**Kick-off: tool heads for flatbed digital cutters**

Our dealers equip sign, packaging and textile shops with flatbed cutters. These shops change material several times a day and need one set of exchangeable heads: router spindle, drag knife, creasing wheel, V-cut knife, kiss-cut knife, pneumatic oscillating knife, electric oscillating knife and driven rotary knife. Plan for 200 sets a year at a works cost of €4,500 each. We are a small turning and milling shop with two fitters, €6,000 for tooling and no gear cutting.

**Given by the host machine**
- Router: four M6 screws on 26 × 100 mm; three-phase inverter, 220 V, 300 Hz. Customers own ER20 collets and M25 × 1.5 nuts.
- Other heads: 40 H7 holder, steered endlessly. It latches 3 mm pins, 50 mm across; the rotary head's holder takes a 5 mm key. A fixed arm with two M4 holes 12 mm apart can hold whatever must stand still.
- 24 V DC; air at 6 to 8 bar by 8 mm hose into G1/8; low-pressure air by 4 mm hose.
- Gantry acceleration: 10 m/s².

**Targets**
- Router: 1.5 kW at 18,000 rpm. Whole set: 1,700 W.
- Drag and oscillating knives: standard 5.5 × 0.63 mm blades, 6 mm material, 40 N feed force, edge covered when lifted, blade changed with one hex key.
- Strokes a minute: electric 18,000; pneumatic 6,500 at 6 bar, running free.
- Creasing force: 200 N.
- V-cuts through 16 mm board at 0, 15, 22.5, 30 and 45 degrees.
- Kiss cuts up to 0.8 mm deep, with contact force adjustable from 3 to 7 N.
- Rotary blade: 18,000 rpm, through 3 mm of fabric.
- The plane of every steered blade passes through the steering axis.
- No head is longer than 440 mm or reaches more than 120 mm from its holder's axis. The set weighs under 13 kg.
- Two-shift use in wood and acrylic dust.

# The design

**What the work asks of each head**

- Router: 1,500 W / 1,885 rad/s = 0.8 N m. On a 6 mm cutter that is 0.8 / 0.003 = 267 N sideways.
- Straight blades: 40 N at the tip. I assume the same for the rotary blade's housing and bearings.
- Creasing wheel: 200 N along the holder's axis.
- Pneumatic knife: 8 bar in the cylinder.

**Decisions**

1. **Seven steered heads, few different noses.** Seven purpose-made heads would each be simpler, but 200 of everything is a poor batch. The drag, pneumatic and electric knives therefore share presser cap, spring, blade collar and blade seat, which makes batches of 600. The creasing wheel and V-cut knife share a forked holder, in batches of 400. The cost aim decides this.

2. **Barrels that fit the holder after finishing.** They are 6061 aluminium, for the mass limit. They are turned to 39.950 to 39.966 mm and grow 0.025 mm in hard anodising, to 40 g6. The knurled caps stay under 40 mm so that they pass through the holder.

3. **A foot that covers the blade and holds the sheet.** A fixed foot would leave the edge bare or limit the cut. A sprung cap slides back 10 mm, or 12 mm on the pneumatic knife. The 2 mm wire gives about 0.6 N/mm, so the foot presses with 5 to 12 N. A hole in the cap and a slot in the nose let a 2 mm hex key reach the blade screw.

4. **An 8 mm steel rod behind each straight blade.** The longest blade puts 40 N at 33 mm from the rear of its groove. Counting only the half-round below the blade, 1,320 N mm / 21 mm³ is about 60 MPa, which heat-treated 42CrMo4, yielding at 750 MPa or more, carries easily.

5. **Router: extruded body, steel nose.** Four cooling ducts 157 mm long cannot sensibly be milled from solid. Its extrusion die and the rotary motor housing's must together fit the €6,000 for tooling, which quotes have yet to show; a casting pattern plus long cores would serve no better. Two 25 × 47 × 12 angular-contact bearings sit in a stainless nose. With the cutter's tip 25 mm past the nut, the shaft bends with 267 × 97 = 25,900 N mm at these bearings; even if all of that reached the 17 mm rotor seat, it would be 25,900 / 482 = 54 MPa. A shaft fan with straight blades cools it.

6. **Creasing wheel on a 5 mm axle.** Even with all 200 N in mid-span of the 17 mm fork, 850 N mm / 12.1 mm³ is 70 MPa. Each bayonet pin takes 100 N; at its very tip, 5.5 mm from its key, that is 550 / 2.65 = 207 MPa.

7. **V-cut angles by index holes.** A free clamp would need a protractor at each change. An index screw goes into one of four bracket holes 15 degrees apart, and its 2 mm dog point enters the tilting block; a second hole in the block gives 22.5 degrees. The blade is clamped on the block's outside and swings about a pivot in the head, so it leaves the steering axis. That keeps the clamp open to the hand but misses the brief; the check below says what must change.

8. **Kiss cut: depth and force set separately.** The shoe's 0.5 mm thread sets depth over 1 mm. The knob compresses a 0.8 N/mm spring by 2.5 to 10.5 mm, which gives 2.0 to 8.4 N at first contact. The moving parts add about 0.11 kg × 9.8 = 1.1 N of weight, so for the lightest setting the knob is backed out one more turn.

9. **Pneumatic knife: the piston is its own valve.** A solenoid valve would have to fill and empty a hose some hundred times a second. Supply air stays on the step between the 30 and 20 mm lands: 393 mm² × 0.6 MPa = 236 N forward. Ports in the piston fill and vent the front chamber; its 657 mm² gives 394 − 236 = 158 N back. At 8 bar the cylinder's 3 mm wall between the seals sees 0.8 × 18 / 3 = 4.8 MPa. The hose enters on the axis through a swivel elbow, so it doesn't wind up, provided that the elbow is bought in a type rated for continuous turning under pressure.

10. **Electric knife: a short crank.** A 0.6 mm throw gives 1.2 mm of stroke. About 0.12 kg moves, so inertia is 0.12 × 0.0006 × 1,885² = 256 N; hence 7075 for crosshead, cup nut and connecting rod. Even 40 N along the stroke takes 40 × 0.0012 × 300 = 14 W of the motor's 100 W. A bearing outboard of the crank spares the motor shaft a cantilevered load. The motor's rear shaft, by which the crank is turned for a blade change, would spin bare over 17 mm; a turned cup covers it, and the blade's 2 mm key slackens its one screw.

11. **Motors stand still while barrels turn.** If the whole head turned, endless steering would need slip rings. Two 17 × 26 × 5 bearings let each barrel turn under a drive unit held by the arm.

12. **Rotary blade: bevel gears, then a belt.** A bevel gear directly on the blade's shaft would need the space on the steering axis where the blade runs. Bought mitre gears turn the drive sideways, and a 24:16 belt carries it 38.95 mm forward, raising 12,000 rpm to 18,000. The motor's 0.08 N m becomes 0.053 N m, or 3.8 N at the rim before losses. The head doesn't pass the holder, so it unplugs with one screw.

**Bought parts and wiring**

Motors, bearings, gears, pulleys, belt, bushes, blades, seals and fittings are bought. The router's phases and earth enter by a four-pole socket; the phases go to a terminal block, the earth to a screw on the body. Each 24 V head has one driver board, limited to 6.7 A, in a vented box with a four-pole socket.

**Making**

- Barrels, caps, nose and collars: turned, with mating seats cut in one chucking where they can be reached.
- Spindle body and rotary motor housing: sawn from two extruded profiles, then bored.
- Blocks, bracket, rotary head and aluminium boxes: milled; the corners of their pockets carry cutter radii.
- Blade rods, spindle shaft and drive shaft: heat-treated bar, ground on their fits.
- Fan, fan cover and terminal box: printed in nylon powder, without moulds.

**Assembly and service**

1. Press bushes and pins into place.
2. Router: stator and nose into the body; balance the rotor before its bearings go on; then shaft, nose cap, rear shield, fan and cover.
3. Pneumatic knife: rod guide, piston with rod, rod key, liner, then end cap from the rear.
4. Electric knife: bearings onto the crank on the bench; then motor, crank, post with rod, barrel, side cover, board, box and shaft cover.
5. Rotary knife: swivel and motor first, gears and belt in the head, head last.
6. Straight-blade noses: fit collar and blade first, then spring and cap.

**Check against the brief**

The changes called for below aren't in the model that follows yet, and hold up the release of their heads: the V-cut knife's guide, the answers for the electric knife's two connecting-rod bearings, and the driver boards' coating.

- Host interfaces: met in size. The electric knife latches by two pins, as the pneumatic knife does: one alone would take up to 256 N of inertia on one side, two take about 128 N each. Its hold at full speed is to be tested.
- Gantry acceleration: met; the rotary knife's standing motor unit, 1.1 kg, puts 11 × 107.5 / 25 = 47 N on its nearer swivel bearing, whose static rating is about 900 N.
- Length: met, 391 mm on the rotary knife with its blade. Reach: met, 105 mm to the corner of the electric knife's case.
- Mass: estimated at 10 to 11.5 kg; to be weighed.
- Router and total power: met by rating, 1,500 + 2 × 100 W; speed under load to be tested. It will fall a little short, since at 300 Hz a two-pole induction motor reaches 18,000 rpm only without load: does the buyer accept that?
- 6 mm material: drag knife met, 9 mm; electric knife met, 8.0 mm at the top of its stroke and 9.2 mm at the bottom. Pneumatic knife estimated at 7 mm against 40 N; to be tested.
- Covered edges: met. The cover is 0.8 mm on the electric knife at full stroke, and the kiss blade is flush at its zero setting.
- Hex-key blade change: met, with the screw brought in line with the cap's hole first: the pneumatic rod is drawn right forward, and the electric knife's crank, once the head is unplugged and the same key has freed its shaft cover, is turned until its rod is right back.
- Strokes: electric set by the motor; pneumatic estimated at 6,500 a minute. Both to be tested.
- Creasing: met, at most 207 MPa in the pins and 20 MPa of shear in the M3 screws that hold their keys; unhardened pins yield from about 250 MPa.
- V-cut: met as drawn, 16.9 mm at 45 degrees, the worst angle; the guide called for below may change it.
- Kiss cut: met, 1 mm and 2.3 to 9.5 N with the weight included.
- Rotary: 3.8 mm of blade beyond the head at the flats of its ten-sided edge and 4.5 mm at the corners, met for depth. Cutting force and heat in seven sealed bearings are to be tested.
- Blade planes on the steering axis: missed by the V-cut knife. At 45 degrees its tip lies 24 mm to the side, and as drawn the host's software must correct for each angle. In place of the pivot, the block needs an arc-shaped guide centred on the steering axis at the tip's height, with the blade's plane through that centre. The guide's stiffness and the 16 mm depth must then be worked out afresh.
- Dust over two shifts: to be tested. The vented driver boxes have no filter, so a protective coating for their boards must be settled first.
- Cost: not costed; quotes and shop hours must be set against the €4,500 before release. Shared noses and holders, bought gears and mould-free parts serve it.

Two weak spots remain. The electric knife's small-end bearing only rocks by about 1 degree each way, so its races may wear in one place; a plain bush instead must be worked out before release. Its big-end bearing, rated at about 2.7 kN, would last (2,700 / 256)³ × 10⁶ / (18,000 × 60) = 1,090 hours at peak load, some 70 days of two shifts: a larger bearing or a replacement interval must be settled too.

design.py (build123d, millimetres) builds the pieces and their assembly, and ends with product, the parts list, where each made piece names the folder of its shop programs. Its other words: bodies: what moves as one, the first standing still; joins: how the copies of a body hold; joints: a tree, each at 0 in the pose drawn; stops: copies that meet at the end of a range; loops: pins that close a linkage; couples: gears, screws, belts and cables; springs: their two ends; cables: drawn only; order: each copy with the way it comes from, and how far; show: about six seconds of the product at work; stands: false if it is held, hung or bolted down; mounted: what a wall, door or bench holds; part_of: the larger machine; in_place: wound, tied or threaded where it sits; yearly: how many are made in a year; spec: the ratings, loads, sizes and flows of such a product; drives: what moves each axis; tools: tool points with their payload; tolerances: datums, sizes and fits that matter, by piece. Part 1 of 5:

FILE: design.py
"""Eight tool heads for a flatbed digital cutter, working ends up.

In each head z runs along the barrel from the rear end, and -y is the side toward the viewer.
A turned piece is its half section, as corners (diameter, z); a third figure is a chamfer, or a radius if negative.
"""

from math import acos, atan2, cos, degrees, hypot, pi, radians, sin, sqrt, tan
from typing import NamedTuple

from build123d import *


# ---------------------------------------------------------------- where the heads stand: x, y, z and turn about z; the holders that carry them are the host's
SPINDLE = Location((-358.5, 230, 65.5), (0, 0, 16))
DRAG = Location((-171.5, -128, 82.5), (0, 0, 11))
CREASE = Location((-103, -128, 83), (0, 0, 43))
V_CUT = Location((-32, -148, 84.5), (0, 0, -44))
KISS = Location((26.5, -180, 63), (0, 0, -44))
AIR = Location((99.5, -38, 5), (0, 0, -6))
ELECTRIC = Location((264.5, 111, 6), (0, 0, -13))
ROTARY = Location((397.5, 145, 0), (0, 0, -19))

# ---------------------------------------------------------------- fits and standard sizes
SNUG, SLIP, RUN, PRESS = 0.01, 0.02, 0.04, 0.03  # off or on the shaft's diameter
BOND, REGISTER, HOT_SHRINK = 0.02, 0.08, 0.09  # play for retaining compound; off a large spigot that screws draw home; on the stator, tight up to 140 C
ROOM, EDGE_BREAK = 0.2, 0.3  # off the width of a milled piece between walls that need not locate it; on cut edges that a hand meets
BARREL_D = 39.96  # hard anodising adds 0.025, which makes it 40 g6, for the host's 40 H7 holder
BARREL_BAND, ROTOR_BAND = [-0.01, 0.006], [0, 0.01]  # under and over: the barrels before anodising, and the seat of the spindle's rotor
JOURNAL_BAND = {6: [0, 0.006], 10: [0, 0.007], 12: [0, 0.009]}  # journals that bearings are pressed on: never under size, and no tighter than k5
PITCH = {2.5: 0.45, 3: 0.5, 4: 0.7, 5: 0.8, 6: 1}
CLEARANCE = {2.5: 2.9, 3: 3.4, 4: 4.5, 5: 5.5}
COUNTERBORE = {2.5: 5, 3: 6, 4: 8}
SUNK_HEAD = 2.24  # ISO 10642 head, in screw diameters
PIN_D, PIN_SPAN = 3, 50  # bayonet pins of the host's holder
PIN_SEAT = PIN_D - 0.02  # undersize reamer
B625, B685, B686, B6001, B6803, B6900, B7005 = (5, 16, 5), (5, 11, 5), (6, 13, 5), (12, 28, 8), (17, 26, 5), (10, 22, 6), (25, 47, 12)

# ---------------------------------------------------------------- knife nose of the drag, air and electric heads (z from the spring's seat)
NOSE_D, NOSE_L, NOSE_BORE, NOSE_FLOOR, SPRING_PILOT = 28, 43, 22, 23, (33, 2)
CAP_D, CAP_Z, CAP_L, CAP_TRAVEL = 39.4, 32, 21, 10  # the knurl rises to 39.8, so that the cap passes the holder
AIR_CAP_TRAVEL = 12  # the air knife's blade starts further back, and turns short of the front buffer
SKIRT_D, SKIRT_L = 33.4, 15.5  # inside the spring; it gives the cap 26.5 mm of guide
STOP_SCREW_ANGLE, STOP_SCREW_Z, STOP_SCREW_SEAT, STOP_SLOT_W, KEY_HOLE_D, KEY_SLOT_W = 135, 7, 17.1, 2.7, 3, 4.2
CAP_SPIGOT_D, CAP_SPIGOT_L, FACE_D, FACE_L, TALL_FACE_L, FACE_HOLE = 35, 4, 39, 7, 13, 8
CAP_SPRING = dict(wire=2, outer=38, active_coils=5, free_length=40, fitted_length=CAP_Z)  # 5 to 12 N
ROD_D, ROD_TIP_Z, ROD_FLAT, BLADE_WALL = 8, 39, 3.4, 0.9
BLADE_W, BLADE_T, BLADE_GRIP, BLADE_L, LONG_BLADE_L = 5.5, 0.63, 8, 28, 33
COLLAR_D, COLLAR_L, COLLAR_SCREW_Z = 16, 14, (3.5, 10)
BUSH_D, BUSH_L, BUSH_FLANGE_D, BUSH_FLANGE_L, WIPER_D, WIPER_L, WIPER_PRESS = 12, 10, 16, 2, 18, 4, 0.1  # sintered bush to ISO 2795
KEYWAY_W, KEYWAY_FLOOR, KEY_TIP = 3.06, 2.5, 2.7
ROD_KEY_D, ROD_KEY_SEAT, ROD_KEY_L, ROD_KEY_TONGUE, ROD_KEY_Z = 12, 8, 6, (3, 10), -20

# ---------------------------------------------------------------- knob and bayonet key
KNOB_D, KNOB_L, STEM_D, STEM_BLEND, STEM_END, KNOB_END, KNOB_POCKET = 26, 11, 16, 2, 34, 51, 8
KEY_W, KEY_H, KEY_FROM, KEY_TO, KEY_PIN_Z, KEY_SEAT, GROOVE_FLOOR = 8, 4.5, -5.5, 11.5, 8.5, 1.4, 15

# ---------------------------------------------------------------- swivel of both motor heads: the host steers the barrel, and holds the drive unit still by a torque arm
SWIVEL_BORE, SWIVEL_SHOULDER, SWIVEL_CORE, SWIVEL_NUT_D, SWIVEL_NUT_L, TORQUE_ARM_PITCH = 12, 19.8, 22, 24, 6, 12

# ---------------------------------------------------------------- router spindle
BODY_X, BODY_Y, BODY_L, BODY_Z, BODY_R = 93, 82, 157, 52, 3
BODY_TOP = BODY_Z + BODY_L
SEAM_W, SEAM_DEPTH, BONDING_Z = 1, 0.3, 129
BODY_CORE, BODY_WALL, BODY_BAND, TIE_R = 63, 3, 20, 37
STATOR_D, STATOR_BORE, STATOR_Z, STATOR_L, ROTOR_D, ROTOR_SEAT = 65, 33, 100, 72, 32.4, 17
FLANGE_D, FLANGE_AF, FLANGE_L, SPINDLE_NOSE_D, SPINDLE_NOSE_L = 84, 70, 10, 60, 48
FRONT_BEARING_Z, REAR_BEARING_Z, SHIELD_L, REAR_REGISTER = 222, 56, 8, 64
SHAFT_REAR, SHAFT_END, SHAFT_NECK, SHAFT_FLATS_AF, SHAFT_FLATS_Z, NUT_Z, NUT_L = 24, 294.5, 23, 21, (266, 276), 286, 20
NOSE_THREAD_D, SHAFT_SHOULDER, LOCK_NUT_D, LOCK_NUT_L, BALANCE_D, BALANCE_L, BALANCE_PCD, BALANCE_HOLES = 50, 30, 38, 7, 31, 5, 24, 8
NOSE_CAP_GAP = 0.6  # under the cap's rim, so that the cap also clamps the narrowest pair of bearings
COLLET_D, COLLET_ANGLE, COLLET_DEPTH = 20, 8, 22  # ER20 seat, DIN 6499
FAN_D, FAN_L, FAN_BORE, FAN_FLAT, FAN_BLADES = 64, 16, 10, 4, 9
COVER_WALL, COVER_SCREW, COVER_SEAT = 2.5, (40.5, 11), 8
MOUNT_Y, MOUNT_Z = 13, (30, 130)  # four M6 for the host's slide
BOX_X, BOX_Y, BOX_L, BOX_Z, GASKET_T, GASKET_GAP = 33, 48, 65, 58, 1, 0.8
EARTH_Y, TERMINAL_Y = 12, 13
BOX_SCREW_Y, BOX_SCREW_Z, BOX_SEAT, LEAD_Z, EARTH_Z, TERMINAL_Z = 15, (19, 58), 8, 76, 88, 102

# ---------------------------------------------------------------- drag knife
DRAG_Z, DRAG_L, DRAG_PIN_Z = 32.5, 121, 55.5
DRAG_ROD_Z, DRAG_LOCK_Z, DRAG_BORE, CROSS_PIN_L, SUPPORT_L = 56.5, 65, 21, 12, 12

# ---------------------------------------------------------------- forked holder of the creasing wheel and the V-cut knife
HOLDER_Z, HOLDER_L, HOLDER_BORE, HOLDER_BORE_L, FORK_D, FORK_STEP = 9, 176, 22, 128, 38, 16
TONGUE_WELL, TONGUE_EDGE = 12, 1
FORK_W, FORK_DEPTH, AXLE_DROP, AXLE_HEAD_D, AXLE_SEAT, LOCK_Y, LOCK_X = 17, 41, 6, 9, 15.5, -12.5, 9
HOLDER_GROOVE_L, HOLDER_KEY_Z, KEY_PITCH, KEY_PLACES, REAR_SCREW_Y = 77, 9, 12, 5, 15.5
HOLDER_TOP, TONGUE_W = HOLDER_Z + HOLDER_L, FORK_W - ROOM
AXLE_Z = HOLDER_TOP - AXLE_DROP
TONGUE_DROP = AXLE_DROP + 0.1  # the V-cut bracket stands just clear of the fork, so that the axle always goes in
WHEEL_D, WHEEL_FACE_D, WHEEL_W, WHEEL_RIM, WHEEL_HOLE, WHEEL_HOLE_R, WHEEL_HOLES = 52, 35, 14, 1.6, 5.5, 13, 6

# ---------------------------------------------------------------- V-cut head (z from the holder's top)
BASE_T, UPRIGHT_X, UPRIGHT_T, UPRIGHT_W, UPRIGHT_H, TONGUE_SCREW, TONGUE_PIN_X = 5, -21.5, 6, 28, 32, (7, 5.5), -14
PIVOT_Y, PIVOT_Z, V_TILT = -8, 19.5, 45
BOSS_R, BOSS_L, BAR_FROM, BAR_TO, BAR_L, BAR_T, CHEEK_T, CHEEK_R = 7, 16.5, 10, 27, 47.5, 11, 4.5, 20
INDEX_R, INDEX_FIRST, INDEX_STEP, STOP_R, STOP_ANGLE, PIVOT_SEAT = 16.5, 70, 15, 11, 85, 10
INDEX_D, INDEX_L = 2, 3  # dog point of the index screw
PLATE_T, PLATE_BEVEL, PLATE_R, PLATE_SCREW_X, PLATE_SCREW_Z = 4, 3.2, 3, (5.5, 42.5), (BAR_FROM + BAR_TO) / 2
V_BLADE_X, V_BLADE_W, V_BLADE_L, V_BLADE_EDGE, V_HEEL_Z, V_GROOVE = -UPRIGHT_X, 12, 40, 24, 12, 0.5  # cuts 16 mm board at 45 degrees

# ---------------------------------------------------------------- kiss-cut knife
KISS_Z, KISS_L, KISS_GROOVE_L, KISS_KEY_Z, KISS_LOCK_Z = 30, 142, 52, 26.5, 130
KISS_TOP = KISS_Z + KISS_L
GUIDE_FLANGE, GUIDE_BOSS_D, GUIDE_TOP = 6, 24, 15
GUIDE_D, GUIDE_L, GUIDE_FLAT, GUIDE_KEY_Z = 24, 45, 11.4, -24
PLUNGER_Z, PLUNGER_PILOT, PLUNGER_TRAVEL, KNOB_TRAVEL = 83, 18, 4, 8
SOCKET_Z, SHOE_Z, SHOE_L, SHOE_TRAVEL, SIDE_SCREW_Z, SOCKET_D = 191, 194, 48.5, 1, 5.5, 14
KISS_BLADE_D, KISS_BLADE_L, KISS_BLADE_FLAT, KISS_SCREW_Z, SPIGOT_FLAT, SOCKET_SCREW_Z = 2, 23, 0.7, 31.5, 2.4, 4
FORCE_SPRING = dict(wire=0.8, outer=8, active_coils=12, free_length=42.5, fitted_length=PLUNGER_Z - KNOB_END + KNOB_POCKET)  # 2 to 12 N

# ---------------------------------------------------------------- pneumatic oscillating knife
END_CAP_Z, END_CAP_L, CYLINDER_Z, CYLINDER_L, CYLINDER_D, AIR_L = 28, 11, 39, 112, 42, 120
AIR_Z = CYLINDER_Z + CYLINDER_L
AIR_NOSE = AIR_Z + AIR_L
CYLINDER_BORE, CYLINDER_THREAD, AIR_BORE, LINER_Z, LINER_STEP, LINER_EDGE, GUIDE_SPIGOT, ROD_GUIDE_L = 36, 38, 28, 64, 41.5, 23, 6, 5.5
PISTON_D, TAIL_D, TAIL_L, PISTON_L, ROD_PILOT_D, ROD_PILOT_L = 30, 20, 30, 40, 6.5, 5
AIR_STROKE, AIR_TRAVEL, BUFFER, BUFFER_BORE, BUFFER_D = 8, 10, 1.5, 19, 28  # the piston runs its stroke in the middle of its travel
VENT_SHUTS, FEED_OPENS, CUSHION = 3.5, 4, 3.5  # places of the piston, from the rear buffer; at CUSHION its head has half covered the supply holes
PISTON_SEAL_Z, GLIDE_RING_BORE = 36.5, 28  # ahead of the supply holes, wherever the piston stands
CHANNEL_D, CHANNEL_R, PORT_W, PORT_ROOT, FELT_D, FELT_T, CLAMP_GAP = 3, 6, 4, 18, 23, 4, 0.3
LINER_L = LINER_STEP + 2 * BUFFER + PISTON_L - TAIL_L + AIR_TRAVEL + GUIDE_SPIGOT
PISTON_Z = LINER_Z + LINER_STEP + BUFFER - TAIL_L
EXHAUST_R, EXHAUST_Z, EXHAUST_ANGLES = 8.5, 6, (-55, -25, 5, 125, 155, 185)
RING_BORE, RING_L, LUG_SPAN, LUG_W, LUG_TOP, PEG_Z, PEG_ROOT = 40.1, 11, 45, 8, 25, 22, 0.5
AIR_RING_D, AIR_RING_Z, AIR_RING_ANGLES, AIR_RING_PITCH, AIR_FLAT = 46, 161, (-60, 60), 9.5, 19.3

# ---------------------------------------------------------------- electric oscillating knife
CASE_X, CASE_Y, CASE_H, CASE_WALL, CASE_R = (-102.5, 22), 22, 51, 2.5, 15
CASE_VENTS, CASE_VENT_X, CASE_VENT_PITCH, CASE_VENT_Z, CASE_SCREW_X, CASE_SCREW_Z = 8, -80.5, 12.3, (9.5, 33.5), (-37, 8), 41
BLOCK_W, BLOCK_L, NOTCH_X, NOTCH_Z, MOTOR_Z, FOOT_X, FOOT_T = 42, 97, -13, 60, 39, -68, 15
BLOCK_EDGE, NOTCH_R = 1.5, 3
MOTOR_D, MOTOR_L, MOTOR_SHAFT, MOTOR_FLAT, MOTOR_PILOT, MOTOR_PCD = 35, 66, 6, 2.5, 13, 26
MOTOR_TAIL, SHAFT_COVER_D, SHAFT_COVER_GRIP, SHAFT_COVER_WEB, SHAFT_COVER_SCREW_Z, LEAD_SLOT = 17, 45, 8, 3, 3.5, (16, 10)  # z from the motor's rear face; floor and width of the slot
CRANK_FLOOR, CRANK_W, CRANK_Z, SIDE_W, SIDE_Z, SIDE_T, SIDE_BOSS_X = -8, 30, (24, 80), 38, (15.5, 88.5), 3, 10
SIDE_REGISTER_D, SIDE_REGISTER_L, SIDE_SPIGOT_L, SIDE_LEAD_IN = 33, 3, 2.5, 0.5  # on the motor's axis
SIDE_SEAT_L = B686[2] + 0.5  # the motor's bearings locate the eccentric, so the outer one has end room
THROW, CON_ROD_L, WEIGHT_D, WEIGHT_FLAT, BIG_END_D, SMALL_END_D = 0.6, 30, 26, 6.5, 27, 20  # 1.2 mm stroke
CROSSHEAD_D, CROSSHEAD_FOOT, CROSSHEAD_CHEEK, CUP_Z, CUP_FLOOR, CUP_TOP, CUP_THREAD = 20, -5.5, -3.2, 10.6, 14.6, 30, 17  # z from the wrist
BLOCK_SEAT_D, BLOCK_SEAT_L, BELL_BORE, BELL_TOP, WELL_Z, FOOT_SCREWS = 33, 11, 22, 5.5, 61.5, ((-7, -9), (-7, 9), (14, 0))
SLEEVE_D, SLEEVE_Z, SLEEVE_L, ELECTRIC_BORE = 31, 16, 42, 28  # z from the block's top
ELECTRIC_Z, ELECTRIC_L, SWIVEL_GAP, ELECTRIC_STEER = CASE_H + BLOCK_L, 129, 0.5, 28
ELECTRIC_NOSE = ELECTRIC_Z + ELECTRIC_L
WRIST_Z = CASE_H + MOTOR_Z - THROW + CON_ROD_L
ELECTRIC_RING_D, ELECTRIC_RING_Z, ELECTRIC_RING_ANGLES, ELECTRIC_RING_PITCH, ELECTRIC_LUG = 48, 151, (-50, -90, -116), 10.5, -90  # this lug and the one opposite lie in the blade's plane
ELECTRIC_GROOVE_L, ELECTRIC_GROOVE_FLOOR, SLEEVE_SCREW_Z, SLEEVE_ANGLES = 83, 18.5, 196, (6, 126, 246)

# ---------------------------------------------------------------- driver board and power socket of both motor heads
BOARD_L, BOARD_W, BOARD_T, BOARD_HOLE_X, BOARD_HOLE_Y, SPACER_L = 76, 36, 1.6, (-20, 30), 14, 4
SUPPLY_PLUG, PHASE_PLUG, HALL_PLUG, VH_PITCH, VH_HIGH, PH_HIGH = (-32.5, 6), (32.5, 0), (18, -14.5), 3.96, 16.5, 8
CASE_BOARD_X, TUB_BOARD_X, CASE_SOCKET, TUB_SOCKET = -34, -24, (-22, 12), (-64, 14)  # sockets: x and z in the back wall

# ---------------------------------------------------------------- driven rotary knife
TUB_X, TUB_H, TUB_WALL, TUB_LID_T, HOUSING_W, HOUSING_CORNER, HOUSING_L = -79, 37, 2.5, 6, 50, 7, 137
TUB_VENTS, TUB_VENT_X, TUB_VENT_PITCH, TUB_VENT_Z, TUB_SCREW_X, VENT_W = 10, -53.5, 6.2, (8, 29), -29, 3
SLITS, SLIT_Z, SLIT_PITCH, SLIT_W, SLIT_X, INLET_Z = 4, 25.5, 16.5, 2.5, -12.5, 121
HOUSING_TOP = TUB_H + HOUSING_L
MOTOR_RING_D, MOTOR_RING_L, ROTARY_L, ROTARY_LINE, ROTARY_LUG_Z, ROTARY_SCREW_DROP, NECK_L = 45, 6, 137, 10.5, 14, 7, 5
ROTARY_Z = HOUSING_TOP + MOTOR_RING_L
NECK_Z = ROTARY_Z + ROTARY_L
HEAD_Z = NECK_Z + NECK_L
HOUSING_BORE, HOUSING_SCREW, MOTOR_FACE_Z, MOTOR_RING_BORE, ROTARY_SPIGOT, TIE_Z = 39, 16.5, 118, 33, 20, 168.5
NECK_D, NECK_SPIGOT, HEAD_SCREW_R, HEAD_SCREW_ANGLES, GEAR_ROOM = 30, 15, 12, (210, 270, 330), 18
ROTARY_BORE, ROTARY_WEB, SHAFT_D, SHAFT_FLAT, LOWER_BEARING_Z = 28, 20, 5, 2, 186
COUPLING_Z, COUPLING_L, COUPLING_SCREW_Z, DRIVE_SHAFT_Z = 130, 22, (134.5, 143.5), 139
DRIVE_SOCKET_D, DRIVE_SOCKET_L, DRIVE_SOCKET_DEPTH, DRIVE_SLOT_DEPTH, DRIVE_PIN = 9, 12, 9, 4, (2, 8)  # where the head plugs onto the drive shaft
GEAR_MODULE, GEAR_TEETH, GEAR_FACE, GEAR_SPIRAL, GEAR_MOUNT, GEAR_SHIM, GEAR_SCREW_Z = 0.8, 20, 3.7, 35, 16, 0.2, 3.2
DRIVING_TEETH, DRIVEN_TEETH, PULLEY_L, BELT_CENTRES, BELT_W, BELT_ROOM = 24, 16, 5.6, 38.95, 3.8, 16.8  # 2GT belt, 118 long: 12,000 rpm up to 18,000
HEAD_X, HEAD_NOSE_X, HEAD_R, HEAD_CHIN, HEAD_PLUG_X, HEAD_PLUG_Z, BELT_COVER_T = (4.5, 30), 8.5, 9.5, 7, 2.5, (10, 20), 7.5
ARBOR_Z = GEAR_MOUNT + BELT_CENTRES
HEAD_STEP = ARBOR_Z - HEAD_R
BELT_SCREW_Z, DISC_D, DISC_T, DISC_BORE, DISC_FLANGE_D = (29.5, 41.5), 28, 0.6, 8, 16

X, Y, Z = Vector(1, 0, 0), Vector(0, 1, 0), Vector(0, 0, 1)
BOTTOM = (Align.CENTER, Align.CENTER, Align.MIN)


# ================================================================ features
def eased(corners):
    """The corners of a half section with their chamfers and radii worked in: (r, z, radius of the arc that ends there)."""
    points, out = [Vector(c[0] / 2, c[1]) for c in corners], []
    for k, corner in enumerate(corners):
        here, size = points[k], corner[2] if len(corner) > 2 else 0
        back, on = (points[k - 1] - here).normalized(), (points[(k + 1) % len(points)] - here).normalized()
        run = size if size >= 0 else -size / tan(acos(back.dot(on)) / 2)
        first, last = here + back * run, here + on * run
        if size:
            out.append((first.X, first.Y, 0))
        out.append((last.X, last.Y, 0 if size >= 0 else size * (1 if back.cross(on).Z > 0 else -1)))
    return out


def half_section(corners):
    """The sketch of a half section in the XZ plane."""
    points, edges = eased(corners), []
    for (r0, z0, _), (r1, z1, radius) in zip(points[-1:] + points, points):
        a, b = Vector(r0, 0, z0), Vector(r1, 0, z1)
        if radius:
            rise = abs(radius) - sqrt(radius**2 - (b - a).length ** 2 / 4)
            right = Vector(z1 - z0, 0, r0 - r1).normalized()
            edges.append(Edge.make_three_point_arc(a, (a + b) / 2 + right * (rise if radius > 0 else -rise), b))
        else:
            edges.append(Edge.make_line(a, b))
    return Face(Wire(edges))


def tube(bore, outside, start, end, edge=0):
    return [(bore, start, edge), (outside, start, edge), (outside, end, edge), (bore, end, edge)]


def seal_groove(land, start):
    """For a 1.5 mm O-ring in a bore, squeezed by a fifth."""
    root = round(land) - 2.4
    return [(land, start), (root, start), (root, start + 2.1), (land, start + 2.1)]


def outward(angle):
    """Away from the barrel's axis, so many degrees from the front toward +x."""
    return Vector(sin(radians(angle)), -cos(radians(angle)), 0)


def facing(point, way):
    """A place whose z axis points that way."""
    return Plane(origin=point, z_dir=way).location


def screw_thread(male, d, pitch, start, end):
    return {"male": male, "d": d, "pitch": pitch, "from": [0, 0, start], "to": [0, 0, end]}


class Drilling(NamedTuple):
    """A hole: its mouth, its way in, the diameter and depth of its full bore, and what is done to it."""

    at: Vector
    into: Vector
    d: float
    depth: float
    tap: float = 0
    thread: float = 0
    reamed: bool = False
    counterbore: tuple = ()
    countersink: float = 0


def plain(at, into, d, depth, **mouth):
    return Drilling(Vector(at), into, d, depth, **mouth)


def reamed(at, into, d, depth, **mouth):
    return Drilling(Vector(at), into, d, depth, reamed=True, **mouth)


def tapped(at, into, size, thread, **mouth):
    """Drilled two pitches deeper than the thread."""
    return Drilling(Vector(at), into, size - PITCH[size], thread + 2 * PITCH[size], size, thread, **mouth)


def tapped_through(at, into, size, wall, **mouth):
    return tapped(at, into, size, wall + 2 * PITCH[size], **mouth)


def counterbored(at, into, size, wall, seat):
    return plain(at, into, CLEARANCE[size], wall + 0.5, counterbore=(COUNTERBORE[size], seat))


def countersunk(at, into, size, wall):
    return plain(at, into, CLEARANCE[size], wall + 0.5, countersink=SUNK_HEAD * size)


def drill(holes):
    """Cuts these holes into the part that is being built; each ends in the drill's 118 degree point."""
    for hole in holes:
        d = hole.tap or hole.d
        if hole.counterbore:
            mouth = [(hole.counterbore[0], 2), (hole.counterbore[0], -hole.counterbore[1]), (d, -hole.counterbore[1])]
        elif hole.countersink:
            mouth = [(hole.countersink + 2, 1), (d, -(hole.countersink - d) / 2)]
        else:
            mouth = [(d, 0.5)]
        thread = [(d, -hole.thread), (hole.d, -hole.thread)] if hole.tap else []
        cutter = [(0, mouth[0][1]), *mouth, *thread, (hole.d, -hole.depth), (0, -hole.depth - hole.d / 2 / tan(radians(59)))]
        revolve(half_section(cutter).moved(facing(hole.at, -hole.into)), Axis(hole.at, hole.into), mode=Mode.SUBTRACT)


def seat_of(hole):
    """Where the screw of a hole sits: on the counterbore's floor, or at the mouth."""
    return facing(hole.at + hole.into * (hole.counterbore[1] if hole.counterbore else 0), -hole.into)


def side_plane(way, distance):
    """A plane square to that way, so far from the axis; its y is the barrel's z."""
    return Plane(origin=way * distance, x_dir=Z.cross(way), z_dir=way)


def long_slot(way, floor, width, first, last, depth=10):
    """Cuts a round-ended slot along the barrel, between the centres first and last, from its floor outward."""
    with BuildSketch(side_plane(way, floor)) as slot:
        with Locations((0, (first + last) / 2)):
            SlotCenterToCenter(last - first, width, rotation=90)
    extrude(slot.sketch, depth, dir=way, mode=Mode.SUBTRACT)


def flat(way, floor, first, last, width=100):
    """Cuts a flat across the piece, from first to last along z."""
    with BuildSketch(side_plane(way, floor)) as area:
        with Locations((0, (first + last) / 2)):
            Rectangle(width, last - first)
    extrude(area.sketch, 30, dir=way, mode=Mode.SUBTRACT)


def corners_of(x, y):
    return [(sx * x, sy * y) for sx in (-1, 1) for sy in (-1, 1)]


# ================================================================ pieces that several heads share
CAP_SECTION = [(NOSE_D, -SKIRT_L, 0.5), (SKIRT_D, -SKIRT_L, 0.6), (SKIRT_D, 0), (CAP_D, 0, 0.6), (CAP_D, CAP_L, 0.3), (CAP_SPIGOT_D + 0.08, CAP_L),
               (CAP_SPIGOT_D + 0.08, CAP_L + CAP_SPIGOT_L, 0.4), (NOSE_D, CAP_L + CAP_SPIGOT_L, 0.3)]
STOP_WAY, CAP_WALL = outward(STOP_SCREW_ANGLE), (CAP_D - NOSE_D) / 2
STOP_SCREW = tapped_through(STOP_WAY * CAP_D / 2 + Z * STOP_SCREW_Z, -STOP_WAY, 4, CAP_WALL, counterbore=(6, CAP_D / 2 - STOP_SCREW_SEAT))
CAP_HOLES = [STOP_SCREW, plain((0, CAP_D / 2, ROD_TIP_Z - COLLAR_L + COLLAR_SCREW_Z[1] - CAP_Z), -Y, KEY_HOLE_D, CAP_WALL + 0.5)]


def make_presser_cap():
    """Knurled sleeve that slides on the nose and holds the sheet down; a knurl on its spigot keeps the glide face.

    It stays on for a blade change: the hex key reaches the blade screw through its side.
    """
    with BuildPart() as cap:
        revolve(half_section(CAP_SECTION), Axis.Z)
        drill(CAP_HOLES)
    return cap.part


def face_section(length):
    return [(CAP_SPIGOT_D, 0, 0.3), (FACE_D, 0, 0.3), (FACE_D, length, -1.5), (FACE_HOLE, length, 0.5), (FACE_HOLE, length - 2.5), (CAP_SPIGOT_D, length - 2.5)]


def make_glide_face():
    with BuildPart() as face:
        revolve(half_section(face_section(FACE_L)), Axis.Z)
    return face.part


def make_tall_glide_face():
    with BuildPart() as face:
        revolve(half_section(face_section(TALL_FACE_L)), Axis.Z)
    return face.part


def coil(spring):
    with BuildPart() as envelope:
        revolve(half_section(tube(spring["outer"] - 2 * spring["wire"], spring["outer"], 0, spring["fitted_length"])), Axis.Z)
    return envelope.part


def make_cap_spring():
    return coil(CAP_SPRING)


COLLAR_SECTION = tube(ROD_D, COLLAR_D, 0, COLLAR_L, 0.4)
COLLAR_HOLES = [tapped((0, COLLAR_D / 2, z), -Y, 4, 5.5) for z in COLLAR_SCREW_Z]


def make_blade_collar():
    """One set screw holds it on the rod's flat, the other presses the blade into the rod's groove."""
    with BuildPart() as collar:
        revolve(half_section(COLLAR_SECTION), Axis.Z)
        drill(COLLAR_HOLES)
    return collar.part


ROD_KEY_SECTION = [(0, KEY_TIP), (ROD_KEY_D - BOND, KEY_TIP), (ROD_KEY_D - BOND, ROD_KEY_SEAT + ROD_KEY_L, 0.4), (0, ROD_KEY_SEAT + ROD_KEY_L)]
ROD_KEY_HOLES = [tapped((0, 0, ROD_KEY_SEAT + ROD_KEY_L), -Z, 3, 3.5)]


def make_rod_key():
    """Its greased tongue runs in the rod's keyway and steers the blade; a screw in its back draws it out. z is from the rod's axis."""
    with BuildPart() as key:
        revolve(half_section(ROD_KEY_SECTION), Axis.Z)
        with BuildSketch():
            Circle(ROD_KEY_D)
            SlotOverall(*ROD_KEY_TONGUE[::-1], rotation=90, mode=Mode.SUBTRACT)
        extrude(amount=ROD_KEY_SEAT, mode=Mode.SUBTRACT)
        drill(ROD_KEY_HOLES)
    return key.part


def swivel_journal(shoulder, length):
    """From the shoulder along the seats of two 6803 to the end of the nut's thread; a negative length runs toward -z."""
    way, seat = 1 if length > 0 else -1, B6803[0] - BOND
    steps = [(SWIVEL_SHOULDER, 0), (seat, 0), (seat, abs(length) - 0.5), (15.5, abs(length) - 0.5), (15.5, abs(length) + 1), (B6803[0], abs(length) + 1), (B6803[0], abs(length) + SWIVEL_NUT_L, 0.7)]
    return [(d, shoulder + way * z, *edge) for d, z, *edge in steps]


def journal_thread(journal):
    return screw_thread(True, B6803[0], 1, journal[-1][1], journal[-2][1])


def swivel_seats(first, last):
    """The bore that takes a 6803 at each end, from last back to first."""
    seat, width = B6803[1] + BOND, B6803[2]
    return [(seat, last, 0.3), (seat, last - width), (SWIVEL_CORE, last - width), (SWIVEL_CORE, first + width), (seat, first + width), (seat, first, 0.3)]


SWIVEL_NUT_SECTION = [(B6803[0], 0), (SWIVEL_SHOULDER, 0), (SWIVEL_SHOULDER, 0.7), (SWIVEL_NUT_D, 0.7, 0.3), (SWIVEL_NUT_D, SWIVEL_NUT_L, 0.3), (B6803[0], SWIVEL_NUT_L)]
SWIVEL_NUT_THREAD = screw_thread(False, B6803[0], 1, 0, SWIVEL_NUT_L)


def make_swivel_nut():
    """Takes the play out of the swivel's two bearings; two flats take a 22 mm spanner."""
    with BuildPart() as nut:
        revolve(half_section(SWIVEL_NUT_SECTION), Axis.Z)
        for way in (X, -X):
            flat(way, SWIVEL_CORE / 2, 0, SWIVEL_NUT_L)
    return nut.part


KNOB_SECTION = [(0, 0), (KNOB_D, 0, 1), (KNOB_D, KNOB_L, 0.8), (STEM_D - RUN, KNOB_L, -STEM_BLEND), (STEM_D - RUN, STEM_END, 0.4), (10.6, STEM_END), (10.6, STEM_END + 2),
                (12, STEM_END + 2), (12, KNOB_END, 0.7), (8.2, KNOB_END), (8.2, KNOB_END - KNOB_POCKET), (0, KNOB_END - KNOB_POCKET)]
KNOB_THREAD = screw_thread(True, 12, 1, KNOB_END, STEM_END + 2)


def make_knob():
    """Handle of the drag knife; in the kiss-cut knife it sets the spring."""
    with BuildPart() as knob:
        revolve(half_section(KNOB_SECTION), Axis.Z)
    return knob.part


KEY_HOLES = [counterbored((0, 0, KEY_H), -Z, 3, KEY_H, KEY_H - KEY_SEAT), reamed((0, KEY_PIN_Z, KEY_H), -Z, PIN_SEAT, KEY_H + 1)]


def make_bayonet_key():
    """Lies in the barrel's groove and carries the pin that latches in the host's holder."""
    with BuildPart() as key:
        with BuildSketch():
            with Locations((0, (KEY_FROM + KEY_TO) / 2)):
                RectangleRounded(KEY_W - RUN, KEY_TO - KEY_FROM, 1.5)
        extrude(amount=KEY_H)
        drill(KEY_HOLES)
    return key.part


def nose_corners(seat):
    """From the barrel's front shoulder over the nose and into its mouth."""
    pilot, high = SPRING_PILOT
    return [(BARREL_D, seat, 0.6), (pilot, seat), (pilot, seat + high, 0.5), (NOSE_D - 0.1, seat + high), (NOSE_D - 0.1, seat + NOSE_L, 0.8), (NOSE_BORE, seat + NOSE_L, 0.4)]


def bushed_nose(seat, floor, bore):
    """Inside of a nose that carries wiper, guide bush and rod key."""
    flange, rear = floor - WIPER_L - BUSH_FLANGE_L - 0.5, seat + ROD_KEY_Z - ROD_KEY_D
    return [(NOSE_BORE, floor), (WIPER_D, floor, 0.4), (WIPER_D, floor - WIPER_L), (BUSH_FLANGE_D + 0.5, floor - WIPER_L), (BUSH_FLANGE_D + 0.5, flange), (BUSH_D, flange, 0.4),
            (BUSH_D, rear), (bore, rear)]


def rod_key_seat(seat):
    return plain((0, BARREL_D / 2, seat + ROD_KEY_Z), -Y, ROD_KEY_TONGUE[1] + 0.5, BARREL_D / 2 - KEY_TIP, counterbore=(ROD_KEY_D, BARREL_D / 2 - ROD_KEY_SEAT))


def nose_slots(seat, travel=0, cap_travel=CAP_TRAVEL):
    """One slot stops the cap at both ends of its travel; the other lets the hex key through to the blade collar, wherever the rod stands."""
    stop, collar = seat + CAP_Z + STOP_SCREW_Z, seat + ROD_TIP_Z - COLLAR_L
    long_slot(STOP_WAY, NOSE_BORE / 2 - 1, STOP_SLOT_W, stop - cap_travel, stop)
    long_slot(Y, NOSE_BORE / 2 - 1, KEY_SLOT_W, collar + COLLAR_SCREW_Z[0] - travel, collar + COLLAR_SCREW_Z[1])


def rod_keyway(tip, travel):
    """For a rod whose tip stands so far ahead of the spring's seat; a millimetre is spare at each end."""
    half = (ROD_KEY_TONGUE[1] - ROD_KEY_TONGUE[0]) / 2 + 1
    long_slot(Y, KEYWAY_FLOOR, KEYWAY_W, ROD_KEY_Z - tip - travel - half, ROD_KEY_Z - tip + half)


def blade_seat():
    """At a rod's tip, z = 0: the flat for the collar, and the groove that holds a 5.5 x 0.63 blade on the axis."""
    flat(Y, ROD_FLAT, -COLLAR_L + 0.5, 1)
    flat(Y, BLADE_WALL, -BLADE_GRIP, 1)
    with BuildSketch(side_plane(Y, -BLADE_T / 2)) as groove:
        RectangleRounded(BLADE_W + 0.1, 2 * BLADE_GRIP, 1.6)
    extrude(groove.sketch, ROD_D, dir=Y, mode=Mode.SUBTRACT)


def threaded_rod(length, pilot, pilot_l, size, thread_l):
    """A blade rod, tip at z = 0, with a ground pilot and a thread behind its shoulder: its section and its thread."""
    pilot_end, relief = -length - pilot_l, size - 1.3 * PITCH[size]
    start, end = pilot_end - 1.5, pilot_end - 1.5 - thread_l
    section = [(0, end), (size, end, 0.7 * PITCH[size]), (size, start), (relief, start), (relief, pilot_end), (pilot, pilot_end), (pilot, -length), (ROD_D - RUN, -length), (ROD_D - RUN, 0, 0.3), (0, 0)]
    return section, screw_thread(True, size, PITCH[size], end, start)


def key_holes(heights, bore):
    return [tapped_through(way * GROOVE_FLOOR + Z * z, -way, 3, GROOVE_FLOOR - bore / 2) for way in (X, -X) for z in heights]


# ================================================================ router spindle
TIE_PLACES = corners_of(TIE_R * cos(pi / 4), TIE_R * sin(pi / 4))
BODY_SECTION = [(REAR_REGISTER, 0, 0.5), (130, 0), (130, BODY_L), (STATOR_D, BODY_L, 0.5), (STATOR_D, STATOR_Z - BODY_Z),
                (BODY_CORE, STATOR_Z - BODY_Z), (BODY_CORE, 6), (REAR_REGISTER, 6)]
BOX_SCREWS = [(y, z) for y in (-BOX_SCREW_Y, BOX_SCREW_Y) for z in BOX_SCREW_Z]
BODY_HOLES = [
    *[tapped((x, y, BODY_L), -Z, 4, 12) for x, y in TIE_PLACES],
    *[tapped((x, y, 0), Z, 4, 10) for x, y in TIE_PLACES + corners_of(*COVER_SCREW)],
    *[tapped((BODY_X / 2, y, z), -X, 6, 10) for y in (-MOUNT_Y, MOUNT_Y) for z in MOUNT_Z],
    *[tapped((-BODY_X / 2, y, BOX_Z - BODY_Z + z), X, 3, 8) for y, z in BOX_SCREWS],
    tapped((-BODY_X / 2, EARTH_Y, EARTH_Z - BODY_Z), X, 4, 8.5),
    tapped((-BODY_X / 2, -TERMINAL_Y, BONDING_Z - BODY_Z), X, 3, 7),  # for the bonding strap from the host's slide
    *[tapped((-BODY_X / 2, y, TERMINAL_Z - BODY_Z), X, 3, 7) for y in (-TERMINAL_Y, TERMINAL_Y)],
    plain((-BODY_X / 2, 0, LEAD_Z - BODY_Z), X, 12, 17),
]


def seams():
    """The line down the middle of front and back."""
    with BuildSketch() as grooves:
        with GridLocations(0, BODY_Y, 1, 2):
            Polygon((SEAM_W / 2, 0), (0, SEAM_DEPTH), (-SEAM_W / 2, 0), (0, -SEAM_DEPTH), align=None)
    return grooves.sketch


def body_profile():
    """The extrusion: stator bore, four corner ducts for the fan's air, and bosses for the tie screws."""
    with BuildSketch() as ducts:
        Rectangle(BODY_X - 2 * BODY_WALL, BODY_Y - 2 * BODY_WALL)
        Circle(STATOR_D / 2 + 4, mode=Mode.SUBTRACT)
        Rectangle(BODY_X, 2 * BODY_BAND, mode=Mode.SUBTRACT)
        Rectangle(36, BODY_Y, mode=Mode.SUBTRACT)
        with Locations(*TIE_PLACES):
            Circle(5, mode=Mode.SUBTRACT)
        fillet(ducts.vertices(), 1.2)
    with BuildSketch() as profile:
        RectangleRounded(BODY_X, BODY_Y, BODY_R)
        Circle(BODY_CORE / 2, mode=Mode.SUBTRACT)
        add(ducts.sketch, mode=Mode.SUBTRACT)
        add(seams(), mode=Mode.SUBTRACT)
    return profile.sketch


def make_spindle_body():
    with BuildPart() as body:
        extrude(body_profile(), BODY_L)
        revolve(half_section(BODY_SECTION), Axis.Z, mode=Mode.INTERSECT)
        drill(BODY_HOLES)
    return body.part


BEARING_SEAT = FRONT_BEARING_Z - BODY_TOP
BEARINGS_END = BEARING_SEAT + 2 * B7005[2]
SPINDLE_NOSE_SECTION = [(42, -4, 0.5), (STATOR_D - REGISTER, -4, 0.6), (STATOR_D - REGISTER, 0), (FLANGE_D, 0, 0.3), (FLANGE_D, FLANGE_L, 0.8), (SPINDLE_NOSE_D, FLANGE_L),
                        (SPINDLE_NOSE_D, SPINDLE_NOSE_L, 0.8), (NOSE_THREAD_D, SPINDLE_NOSE_L), (NOSE_THREAD_D, BEARINGS_END + 3), (NOSE_THREAD_D + 0.4, BEARINGS_END + 3),
                        (NOSE_THREAD_D + 0.4, BEARINGS_END), (B7005[1], BEARINGS_END, 0.4), (B7005[1], BEARING_SEAT), (42, BEARING_SEAT)]
SPINDLE_NOSE_THREAD = screw_thread(False, NOSE_THREAD_D, 1.5, SPINDLE_NOSE_L, BEARINGS_END + 3)
SPINDLE_NOSE_HOLES = [counterbored((x, y, FLANGE_L), -Z, 4, FLANGE_L, 4.5) for x, y in TIE_PLACES]


def make_spindle_nose():
    with BuildPart() as nose:
        revolve(half_section(SPINDLE_NOSE_SECTION), Axis.Z)
        Box(FLANGE_AF, FLANGE_AF, 4 * SPINDLE_NOSE_L, mode=Mode.INTERSECT)
        drill(SPINDLE_NOSE_HOLES)
    return nose.part


NOSE_CAP_RIM = SPINDLE_NOSE_L - BEARINGS_END + NOSE_CAP_GAP
NOSE_CAP_SECTION = [(LOCK_NUT_D + 1, 0, 0.3), (B7005[1] - 0.2, 0, 0.3), (B7005[1] - 0.2, 2), (NOSE_THREAD_D, 2, 1), (NOSE_THREAD_D, 8.5), (NOSE_THREAD_D - 2.4, 8.5), (NOSE_THREAD_D - 2.4, NOSE_CAP_RIM),
                    (57, NOSE_CAP_RIM), (57, NOSE_CAP_RIM + 1), (38, 17), (33, 19), (25.5, 19, 0.3), (25.5, 16), (28.5, 16), (28.5, 14), (25.5, 14), (25.5, LOCK_NUT_L + 1.5), (LOCK_NUT_D + 1, LOCK_NUT_L + 1.5)]
NOSE_CAP_THREAD = screw_thread(True, NOSE_THREAD_D, 1.5, 2, 8.5)
NOSE_CAP_HOLES = [plain((0, y, 19), -Z, 3, 7, counterbore=(4.5, 3.4)) for y in (-19, 19)]  # for a pin spanner, spot-faced so that the drill starts square


def make_nose_cap():
    """Clamps the outer rings, and closes round the lock nut as a labyrinth."""
    with BuildPart() as cap:
        revolve(half_section(NOSE_CAP_SECTION), Axis.Z)
        drill(NOSE_CAP_HOLES)
    return cap.part


BEARINGS_TOP = BODY_TOP + BEARINGS_END
COLLET_SMALL = COLLET_D - 2 * COLLET_DEPTH * tan(radians(COLLET_ANGLE))
ROTOR_SEAT_Z = STATOR_Z - BALANCE_L, STATOR_Z + STATOR_L + BALANCE_L
LOCK_THREAD_Z = BEARINGS_TOP + 1, BEARINGS_TOP + LOCK_NUT_L + 1
SHAFT_SECTION = [(0, SHAFT_REAR), (FAN_BORE - SLIP, SHAFT_REAR, 0.5), (FAN_BORE - SLIP, SHAFT_REAR + FAN_L - 0.3), (11.6, SHAFT_REAR + FAN_L - 0.3), (11.6, REAR_BEARING_Z - 1),
                 (B6001[0], REAR_BEARING_Z), (B6001[0], REAR_BEARING_Z + B6001[2]), (16, REAR_BEARING_Z + B6001[2], 0.3), (16, ROTOR_SEAT_Z[0] - 2), (ROTOR_SEAT + PRESS, ROTOR_SEAT_Z[0]),
                 (ROTOR_SEAT + PRESS, ROTOR_SEAT_Z[1]), (19, ROTOR_SEAT_Z[1]), (19, FRONT_BEARING_Z - 9), (SHAFT_SHOULDER, FRONT_BEARING_Z - 4), (SHAFT_SHOULDER, FRONT_BEARING_Z, 0.3),
                 (B7005[0], FRONT_BEARING_Z), (B7005[0], BEARINGS_TOP - 1), (SHAFT_NECK, BEARINGS_TOP - 1), (SHAFT_NECK, LOCK_THREAD_Z[0]), (25, LOCK_THREAD_Z[0]), (25, LOCK_THREAD_Z[1], 0.8),
                 (SHAFT_NECK, LOCK_THREAD_Z[1]), (SHAFT_NECK, SHAFT_FLATS_Z[1] + 2.5), (25, SHAFT_FLATS_Z[1] + 2.5), (25, SHAFT_END, 1), (COLLET_D, SHAFT_END),
                 (COLLET_SMALL, SHAFT_END - COLLET_DEPTH), (13.5, SHAFT_END - COLLET_DEPTH), (13.5, SHAFT_END - 38), (0, SHAFT_END - 42)]
SHAFT_THREADS = [screw_thread(True, 25, 1.5, SHAFT_END, SHAFT_FLATS_Z[1] + 2.5), screw_thread(True, 25, 1.5, *LOCK_THREAD_Z[::-1])]

SHAFT_HOLES = [tapped((0, 0, SHAFT_REAR), Z, 4, 10, countersink=5.5)]


def make_spindle_shaft():
    """Lock nut and front bearings come off over the collet's thread, so the rotor stays on its seat. All flats are in pairs, for balance."""
    with BuildPart() as shaft:
        revolve(half_section(SHAFT_SECTION), Axis.Z)
        for way in (X, -X):
            flat(way, SHAFT_FLATS_AF / 2, *SHAFT_FLATS_Z)
            flat(way, FAN_FLAT, SHAFT_REAR - 1, SHAFT_REAR + FAN_L - 0.3)
        drill(SHAFT_HOLES)
    return shaft.part


BALANCE_SECTION = tube(ROTOR_SEAT, BALANCE_D, 0, BALANCE_L, 0.3)
BALANCE_DRILLINGS = [tapped_through(outward(k * 360 / BALANCE_HOLES) * BALANCE_PCD / 2 + Z * BALANCE_L, -Z, 4, BALANCE_L) for k in range(BALANCE_HOLES)]


def make_balance_ring():
    """One at each end of the rotor. Set screws in its holes, up to 4 g mm each, bring the finished rotor to G2.5, which is 1.5 g mm."""
    with BuildPart() as ring:
        revolve(half_section(BALANCE_SECTION), Axis.Z)
        drill(BALANCE_DRILLINGS)
    return ring.part


WAVE_SEAT = REAR_BEARING_Z - BODY_Z - 2
SHIELD_SECTION = [(13, -SHIELD_L, 0.3), (FLANGE_D, -SHIELD_L, 0.5), (FLANGE_D, 0, 0.3), (REAR_REGISTER - REGISTER, 0), (REAR_REGISTER - REGISTER, 4, 0.6), (38, 4), (38, 13, 0.5),
                  (B6001[1], 13, 0.6), (B6001[1], WAVE_SEAT), (21, WAVE_SEAT), (21, -4), (13, -4)]
SHIELD_HOLES = [plain((x, y, 0), -Z, CLEARANCE[4], SHIELD_L + 0.5) for x, y in TIE_PLACES]


def make_rear_shield():
    """The rear bearing floats in it against a wave spring."""
    with BuildPart() as shield:
        revolve(half_section(SHIELD_SECTION), Axis.Z)
        Box(FLANGE_AF, FLANGE_AF, 40, mode=Mode.INTERSECT)
        drill(SHIELD_HOLES)
    return shield.part


def make_fan():
    """Straight blades, so that it blows either way round."""
    with BuildPart() as fan:
        revolve(half_section([(0, 0), (18, 0, 1), (18, FAN_L - 5), (26, FAN_L - 2), (FAN_D - 8, FAN_L - 2), (FAN_D - 8, FAN_L), (0, FAN_L)]), Axis.Z)
        with BuildSketch(Plane.XY.offset(2)):
            with PolarLocations(FAN_D / 4 + 4, FAN_BLADES):
                Rectangle(FAN_D / 2 - 8, 1.8)
        extrude(amount=FAN_L - 3)
        with BuildSketch():
            Circle(FAN_BORE / 2 + 0.05)
            Rectangle(2 * FAN_FLAT + 0.1, 2 * FAN_BORE, mode=Mode.INTERSECT)
        extrude(amount=FAN_L - 0.3, mode=Mode.SUBTRACT)
        with Locations((0, 0, FAN_L - 0.3)):
            Cylinder(6, 1, align=BOTTOM, mode=Mode.SUBTRACT)
    return fan.part


def cover_shape(inset):
    """The body's outline, closed by a dome with a low round boss."""
    dome = [(0, inset), (64 - 2 * inset, inset, -3 + inset), (66 - 2 * inset, 6 + inset, -2), (96 - 2 * inset, 14 + inset, -12), (126 - 2 * inset, 30), (126 - 2 * inset, 60), (0, 60)]
    with BuildPart() as shape:
        with BuildSketch():
            RectangleRounded(BODY_X - 2 * inset, BODY_Y - 2 * inset, BODY_R - inset / 2)
        extrude(amount=BODY_Z)
        revolve(half_section(dome), Axis.Z, mode=Mode.INTERSECT)
    return shape.part


def make_fan_cover():
    with BuildPart() as cover:
        add(cover_shape(0))
        add(cover_shape(COVER_WALL), mode=Mode.SUBTRACT)
        with BuildSketch():
            with Locations(*corners_of(*COVER_SCREW)):
                Circle(5.3)
        extrude(amount=BODY_Z)
        add(cover_shape(0), mode=Mode.INTERSECT)
        extrude(seams(), BODY_Z, dir=Z, mode=Mode.SUBTRACT)
        with BuildSketch():  # air inlet, too fine for a finger
            for radius, sweep in ((10, 58), (17, 72), (24, 77)):
                with PolarLocations(0, 4):
                    SlotArc(Edge.make_circle(radius, start_angle=-sweep / 2 + 4, end_angle=sweep / 2 - 4), 4)
        extrude(amount=COVER_WALL, mode=Mode.SUBTRACT)
        drill([counterbored((x, y, 0), Z, 4, BODY_Z, BODY_Z - COVER_SEAT) for x, y in corners_of(*COVER_SCREW)])
    return cover.part


def make_terminal_box():
    """Open toward the body, which lies at x = 0; the socket goes through its rear wall."""
    with BuildPart() as box:
        Box(BOX_X, BOX_Y, BOX_L, align=(Align.MAX, Align.CENTER, Align.MIN))
        fillet(box.edges().filter_by_position(Axis.X, -BOX_X, -1), 2.5)
        with Locations((0, 0, COVER_WALL)):
            Box(BOX_X - COVER_WALL, BOX_Y - 2 * COVER_WALL, BOX_L - 2 * COVER_WALL, align=(Align.MAX, Align.CENTER, Align.MIN), mode=Mode.SUBTRACT)
        with BuildSketch(Plane.YZ):
            with Locations(*[(y * 1.15, z) for y, z in BOX_SCREWS]):
                SlotOverall(13, 9)
        extrude(amount=1 - BOX_X)
        drill([counterbored((-BOX_X, y, z), X, 3, BOX_X, BOX_X - BOX_SEAT) for y, z in BOX_SCREWS])
        with Locations((-BOX_X / 2, 0, 0)):
            Cylinder(10.2, COVER_WALL, align=BOTTOM, mode=Mode.SUBTRACT)
    return box.part


def make_box_gasket():
    with BuildPart() as gasket:
        with BuildSketch() as outline:
            with Locations((0, BOX_L / 2)):
                RectangleRounded(BOX_Y, BOX_L, 2.5)
                RectangleRounded(BOX_Y - 7, BOX_L - 7, 2, mode=Mode.SUBTRACT)
            with Locations(*[(y * 1.15, z) for y, z in BOX_SCREWS]):
                SlotOverall(13, 9)
            with Locations(*BOX_SCREWS):
                Circle(CLEARANCE[3] / 2, mode=Mode.SUBTRACT)
        extrude(amount=GASKET_T)
    return gasket.part


# ================================================================ drag knife
STEM_SEAT = STEM_END - DRAG_Z
DRAG_SECTION = [(STEM_D, 0), (BARREL_D, 0, 0.8), *nose_corners(DRAG_L), (NOSE_BORE, DRAG_L + NOSE_FLOOR - SUPPORT_L), (DRAG_BORE, DRAG_L + NOSE_FLOOR - SUPPORT_L), (DRAG_BORE, 42),
                (ROD_D, 38.1), (ROD_D, 27), (11, 26.1), (11, 20), (12, 20), (12, STEM_SEAT), (STEM_D, STEM_SEAT)]
DRAG_THREAD = screw_thread(False, 12, 1, STEM_SEAT, 20)
DRAG_HOLES = [*[reamed(way * 20 + Z * (DRAG_PIN_Z - DRAG_Z), -way, PIN_SEAT, 20 - PIN_SPAN / 2 + CROSS_PIN_L + 1.5) for way in (X, -X)],
              tapped_through((0, 20, DRAG_LOCK_Z - DRAG_Z), -Y, 5, 21 - ROD_D / 2)]


def make_drag_barrel():
    with BuildPart() as barrel:
        revolve(half_section(DRAG_SECTION), Axis.Z)
        nose_slots(DRAG_L)
        drill(DRAG_HOLES)
    return barrel.part


SUPPORT_SECTION = tube(ROD_D, NOSE_BORE - BOND, 0, SUPPORT_L, 0.5)  # bonded, so that the thin nose keeps its size under the cap


def make_rod_support():
    with BuildPart() as support:
        revolve(half_section(SUPPORT_SECTION), Axis.Z)
    return support.part


DRAG_TIP = DRAG_Z + DRAG_L + ROD_TIP_Z
DRAG_ROD_SECTION = [(0, DRAG_ROD_Z - DRAG_TIP), (ROD_D - RUN, DRAG_ROD_Z - DRAG_TIP, 0.4), (ROD_D - RUN, 0, 0.3), (0, 0)]


def make_drag_rod():
    """The lock screw fills the notch at its rear end, which holds the rod and aims the blade."""
    with BuildPart() as rod:
        revolve(half_section(DRAG_ROD_SECTION), Axis.Z)
        blade_seat()
        flat(Y, ROD_FLAT, DRAG_LOCK_Z - DRAG_TIP - 2.55, DRAG_LOCK_Z - DRAG_TIP + 2.55)
    return rod.part


# ================================================================ creasing wheel and V-cut knife
HOLDER_SECTION = [(HOLDER_BORE, 0, 0.5), (BARREL_D, 0, 0.5), (BARREL_D, HOLDER_L - FORK_STEP, 0.4), (FORK_D, HOLDER_L - FORK_STEP), (FORK_D, HOLDER_L, 0.5), (0, HOLDER_L),
                  (0, HOLDER_BORE_L + 4), (HOLDER_BORE, HOLDER_BORE_L)]
HOLDER_AXLE = HOLDER_L - AXLE_DROP
LOCK_HOLES = [tapped(way * 16 + Vector(0, LOCK_Y, HOLDER_AXLE), -way, 4, 16, counterbore=(6, 16 - LOCK_X)) for way in (X, -X)]
HOLDER_HOLES = [
    reamed((0, -FORK_D / 2, HOLDER_AXLE), Y, B625[0], FORK_D + 1, counterbore=(AXLE_HEAD_D + 0.5, FORK_D / 2 - AXLE_SEAT)),
    *LOCK_HOLES,
    *key_holes([HOLDER_KEY_Z + k * KEY_PITCH for k in range(KEY_PLACES)], HOLDER_BORE),
    *[tapped((0, y, 0), Z, 3, 8) for y in (-REAR_SCREW_Y, REAR_SCREW_Y)],
]


def make_holder():
    """Forked barrel; the bayonet keys can be set at five heights in its grooves."""
    with BuildPart() as holder:
        revolve(half_section(HOLDER_SECTION), Axis.Z)
        with Locations((0, 0, HOLDER_L - FORK_DEPTH)):
            Box(50, FORK_W, FORK_DEPTH, align=BOTTOM, mode=Mode.SUBTRACT)
        for way in (X, -X):
            long_slot(way, GROOVE_FLOOR, KEY_W, -KEY_W, HOLDER_GROOVE_L - KEY_W / 2)
        drill(HOLDER_HOLES)
    return holder.part


REAR_CAP_SECTION = [(0, 0), (BARREL_D, 0, 1), (BARREL_D, HOLDER_Z, 0.5), (HOLDER_BORE - RUN, HOLDER_Z), (HOLDER_BORE - RUN, HOLDER_Z + 3, 0.5), (0, HOLDER_Z + 3)]
REAR_CAP_HOLES = [counterbored((0, y, 0), Z, 3, HOLDER_Z, 3.5) for y in (-REAR_SCREW_Y, REAR_SCREW_Y)]


def make_rear_cap():
    with BuildPart() as cap:
        revolve(half_section(REAR_CAP_SECTION), Axis.Z)
        drill(REAR_CAP_HOLES)
    return cap.part


AXLE_SECTION = [(0, -33), (B625[0] - SLIP, -33, 0.5), (B625[0] - SLIP, 0), (AXLE_HEAD_D, 0), (AXLE_HEAD_D, 2.8, 0.5), (0, 2.8)]
AXLE_HOLES = [tapped((0, 0, 2.8), -Z, 2.5, 4)]


def make_axle():
    """A screw in the head's tapped hole draws it out."""
    with BuildPart() as axle:
        revolve(half_section(AXLE_SECTION), Axis.Z)
        drill(AXLE_HOLES)
    return axle.part


WHEEL_SECTION = [(13, -WHEEL_W / 2, 0.3), (WHEEL_FACE_D, -WHEEL_W / 2), (WHEEL_FACE_D, 1 - WHEEL_W / 2), (WHEEL_D, -WHEEL_RIM / 2, -0.8), (WHEEL_D, WHEEL_RIM / 2, -0.8),
                 (WHEEL_FACE_D, WHEEL_W / 2 - 1), (WHEEL_FACE_D, WHEEL_W / 2), (B625[1] + BOND, WHEEL_W / 2, 0.5), (B625[1] + BOND, -B625[2]), (13, -B625[2])]
WHEEL_DRILLINGS = [plain(outward(k * 360 / WHEEL_HOLES) * WHEEL_HOLE_R + Z * WHEEL_W / 2, -Z, WHEEL_HOLE, WHEEL_W + 0.5) for k in range(WHEEL_HOLES)]


def make_creasing_wheel():
    with BuildPart() as wheel:
        revolve(half_section(WHEEL_SECTION), Axis.Z)
        drill(WHEEL_DRILLINGS)
    return wheel.part


WHEEL_SPACER_SECTION = tube(5.1, 8, 0, FORK_W / 2 - B625[2] - SLIP, 0.2)


def make_wheel_spacer():
    with BuildPart() as spacer:
        revolve(half_section(WHEEL_SPACER_SECTION), Axis.Z)
    return spacer.part


TONGUE_LOCK = tapped((TONGUE_WELL, 0, -TONGUE_DROP), -X, 5, TONGUE_WELL - 1)
TONGUE_HOLES = [reamed((0, -TONGUE_W / 2, -TONGUE_DROP), Y, B625[0], TONGUE_W + 1), TONGUE_LOCK, reamed((TONGUE_PIN_X, 0, 0), -Z, PIN_SEAT, 7),
                *[tapped((x, y, 0), -Z, 3, 8) for x, y in corners_of(*TONGUE_SCREW)]]


def make_tongue():
    """Fills the fork in place of the wheel, and carries the V-cut head; its screw locks it on the axle."""
    with BuildPart() as tongue:
        with BuildSketch():
            Circle(FORK_D / 2)
            Rectangle(FORK_D, TONGUE_W, mode=Mode.INTERSECT)
        extrude(amount=0.5 - FORK_DEPTH)
        chamfer(tongue.edges().group_by(Axis.Z)[0].filter_by(GeomType.LINE), TONGUE_EDGE)
        long_slot(X, TONGUE_WELL, 6.2, -TONGUE_DROP - 1.2, -TONGUE_DROP + 1.2)
        drill(TONGUE_HOLES)
    return tongue.part
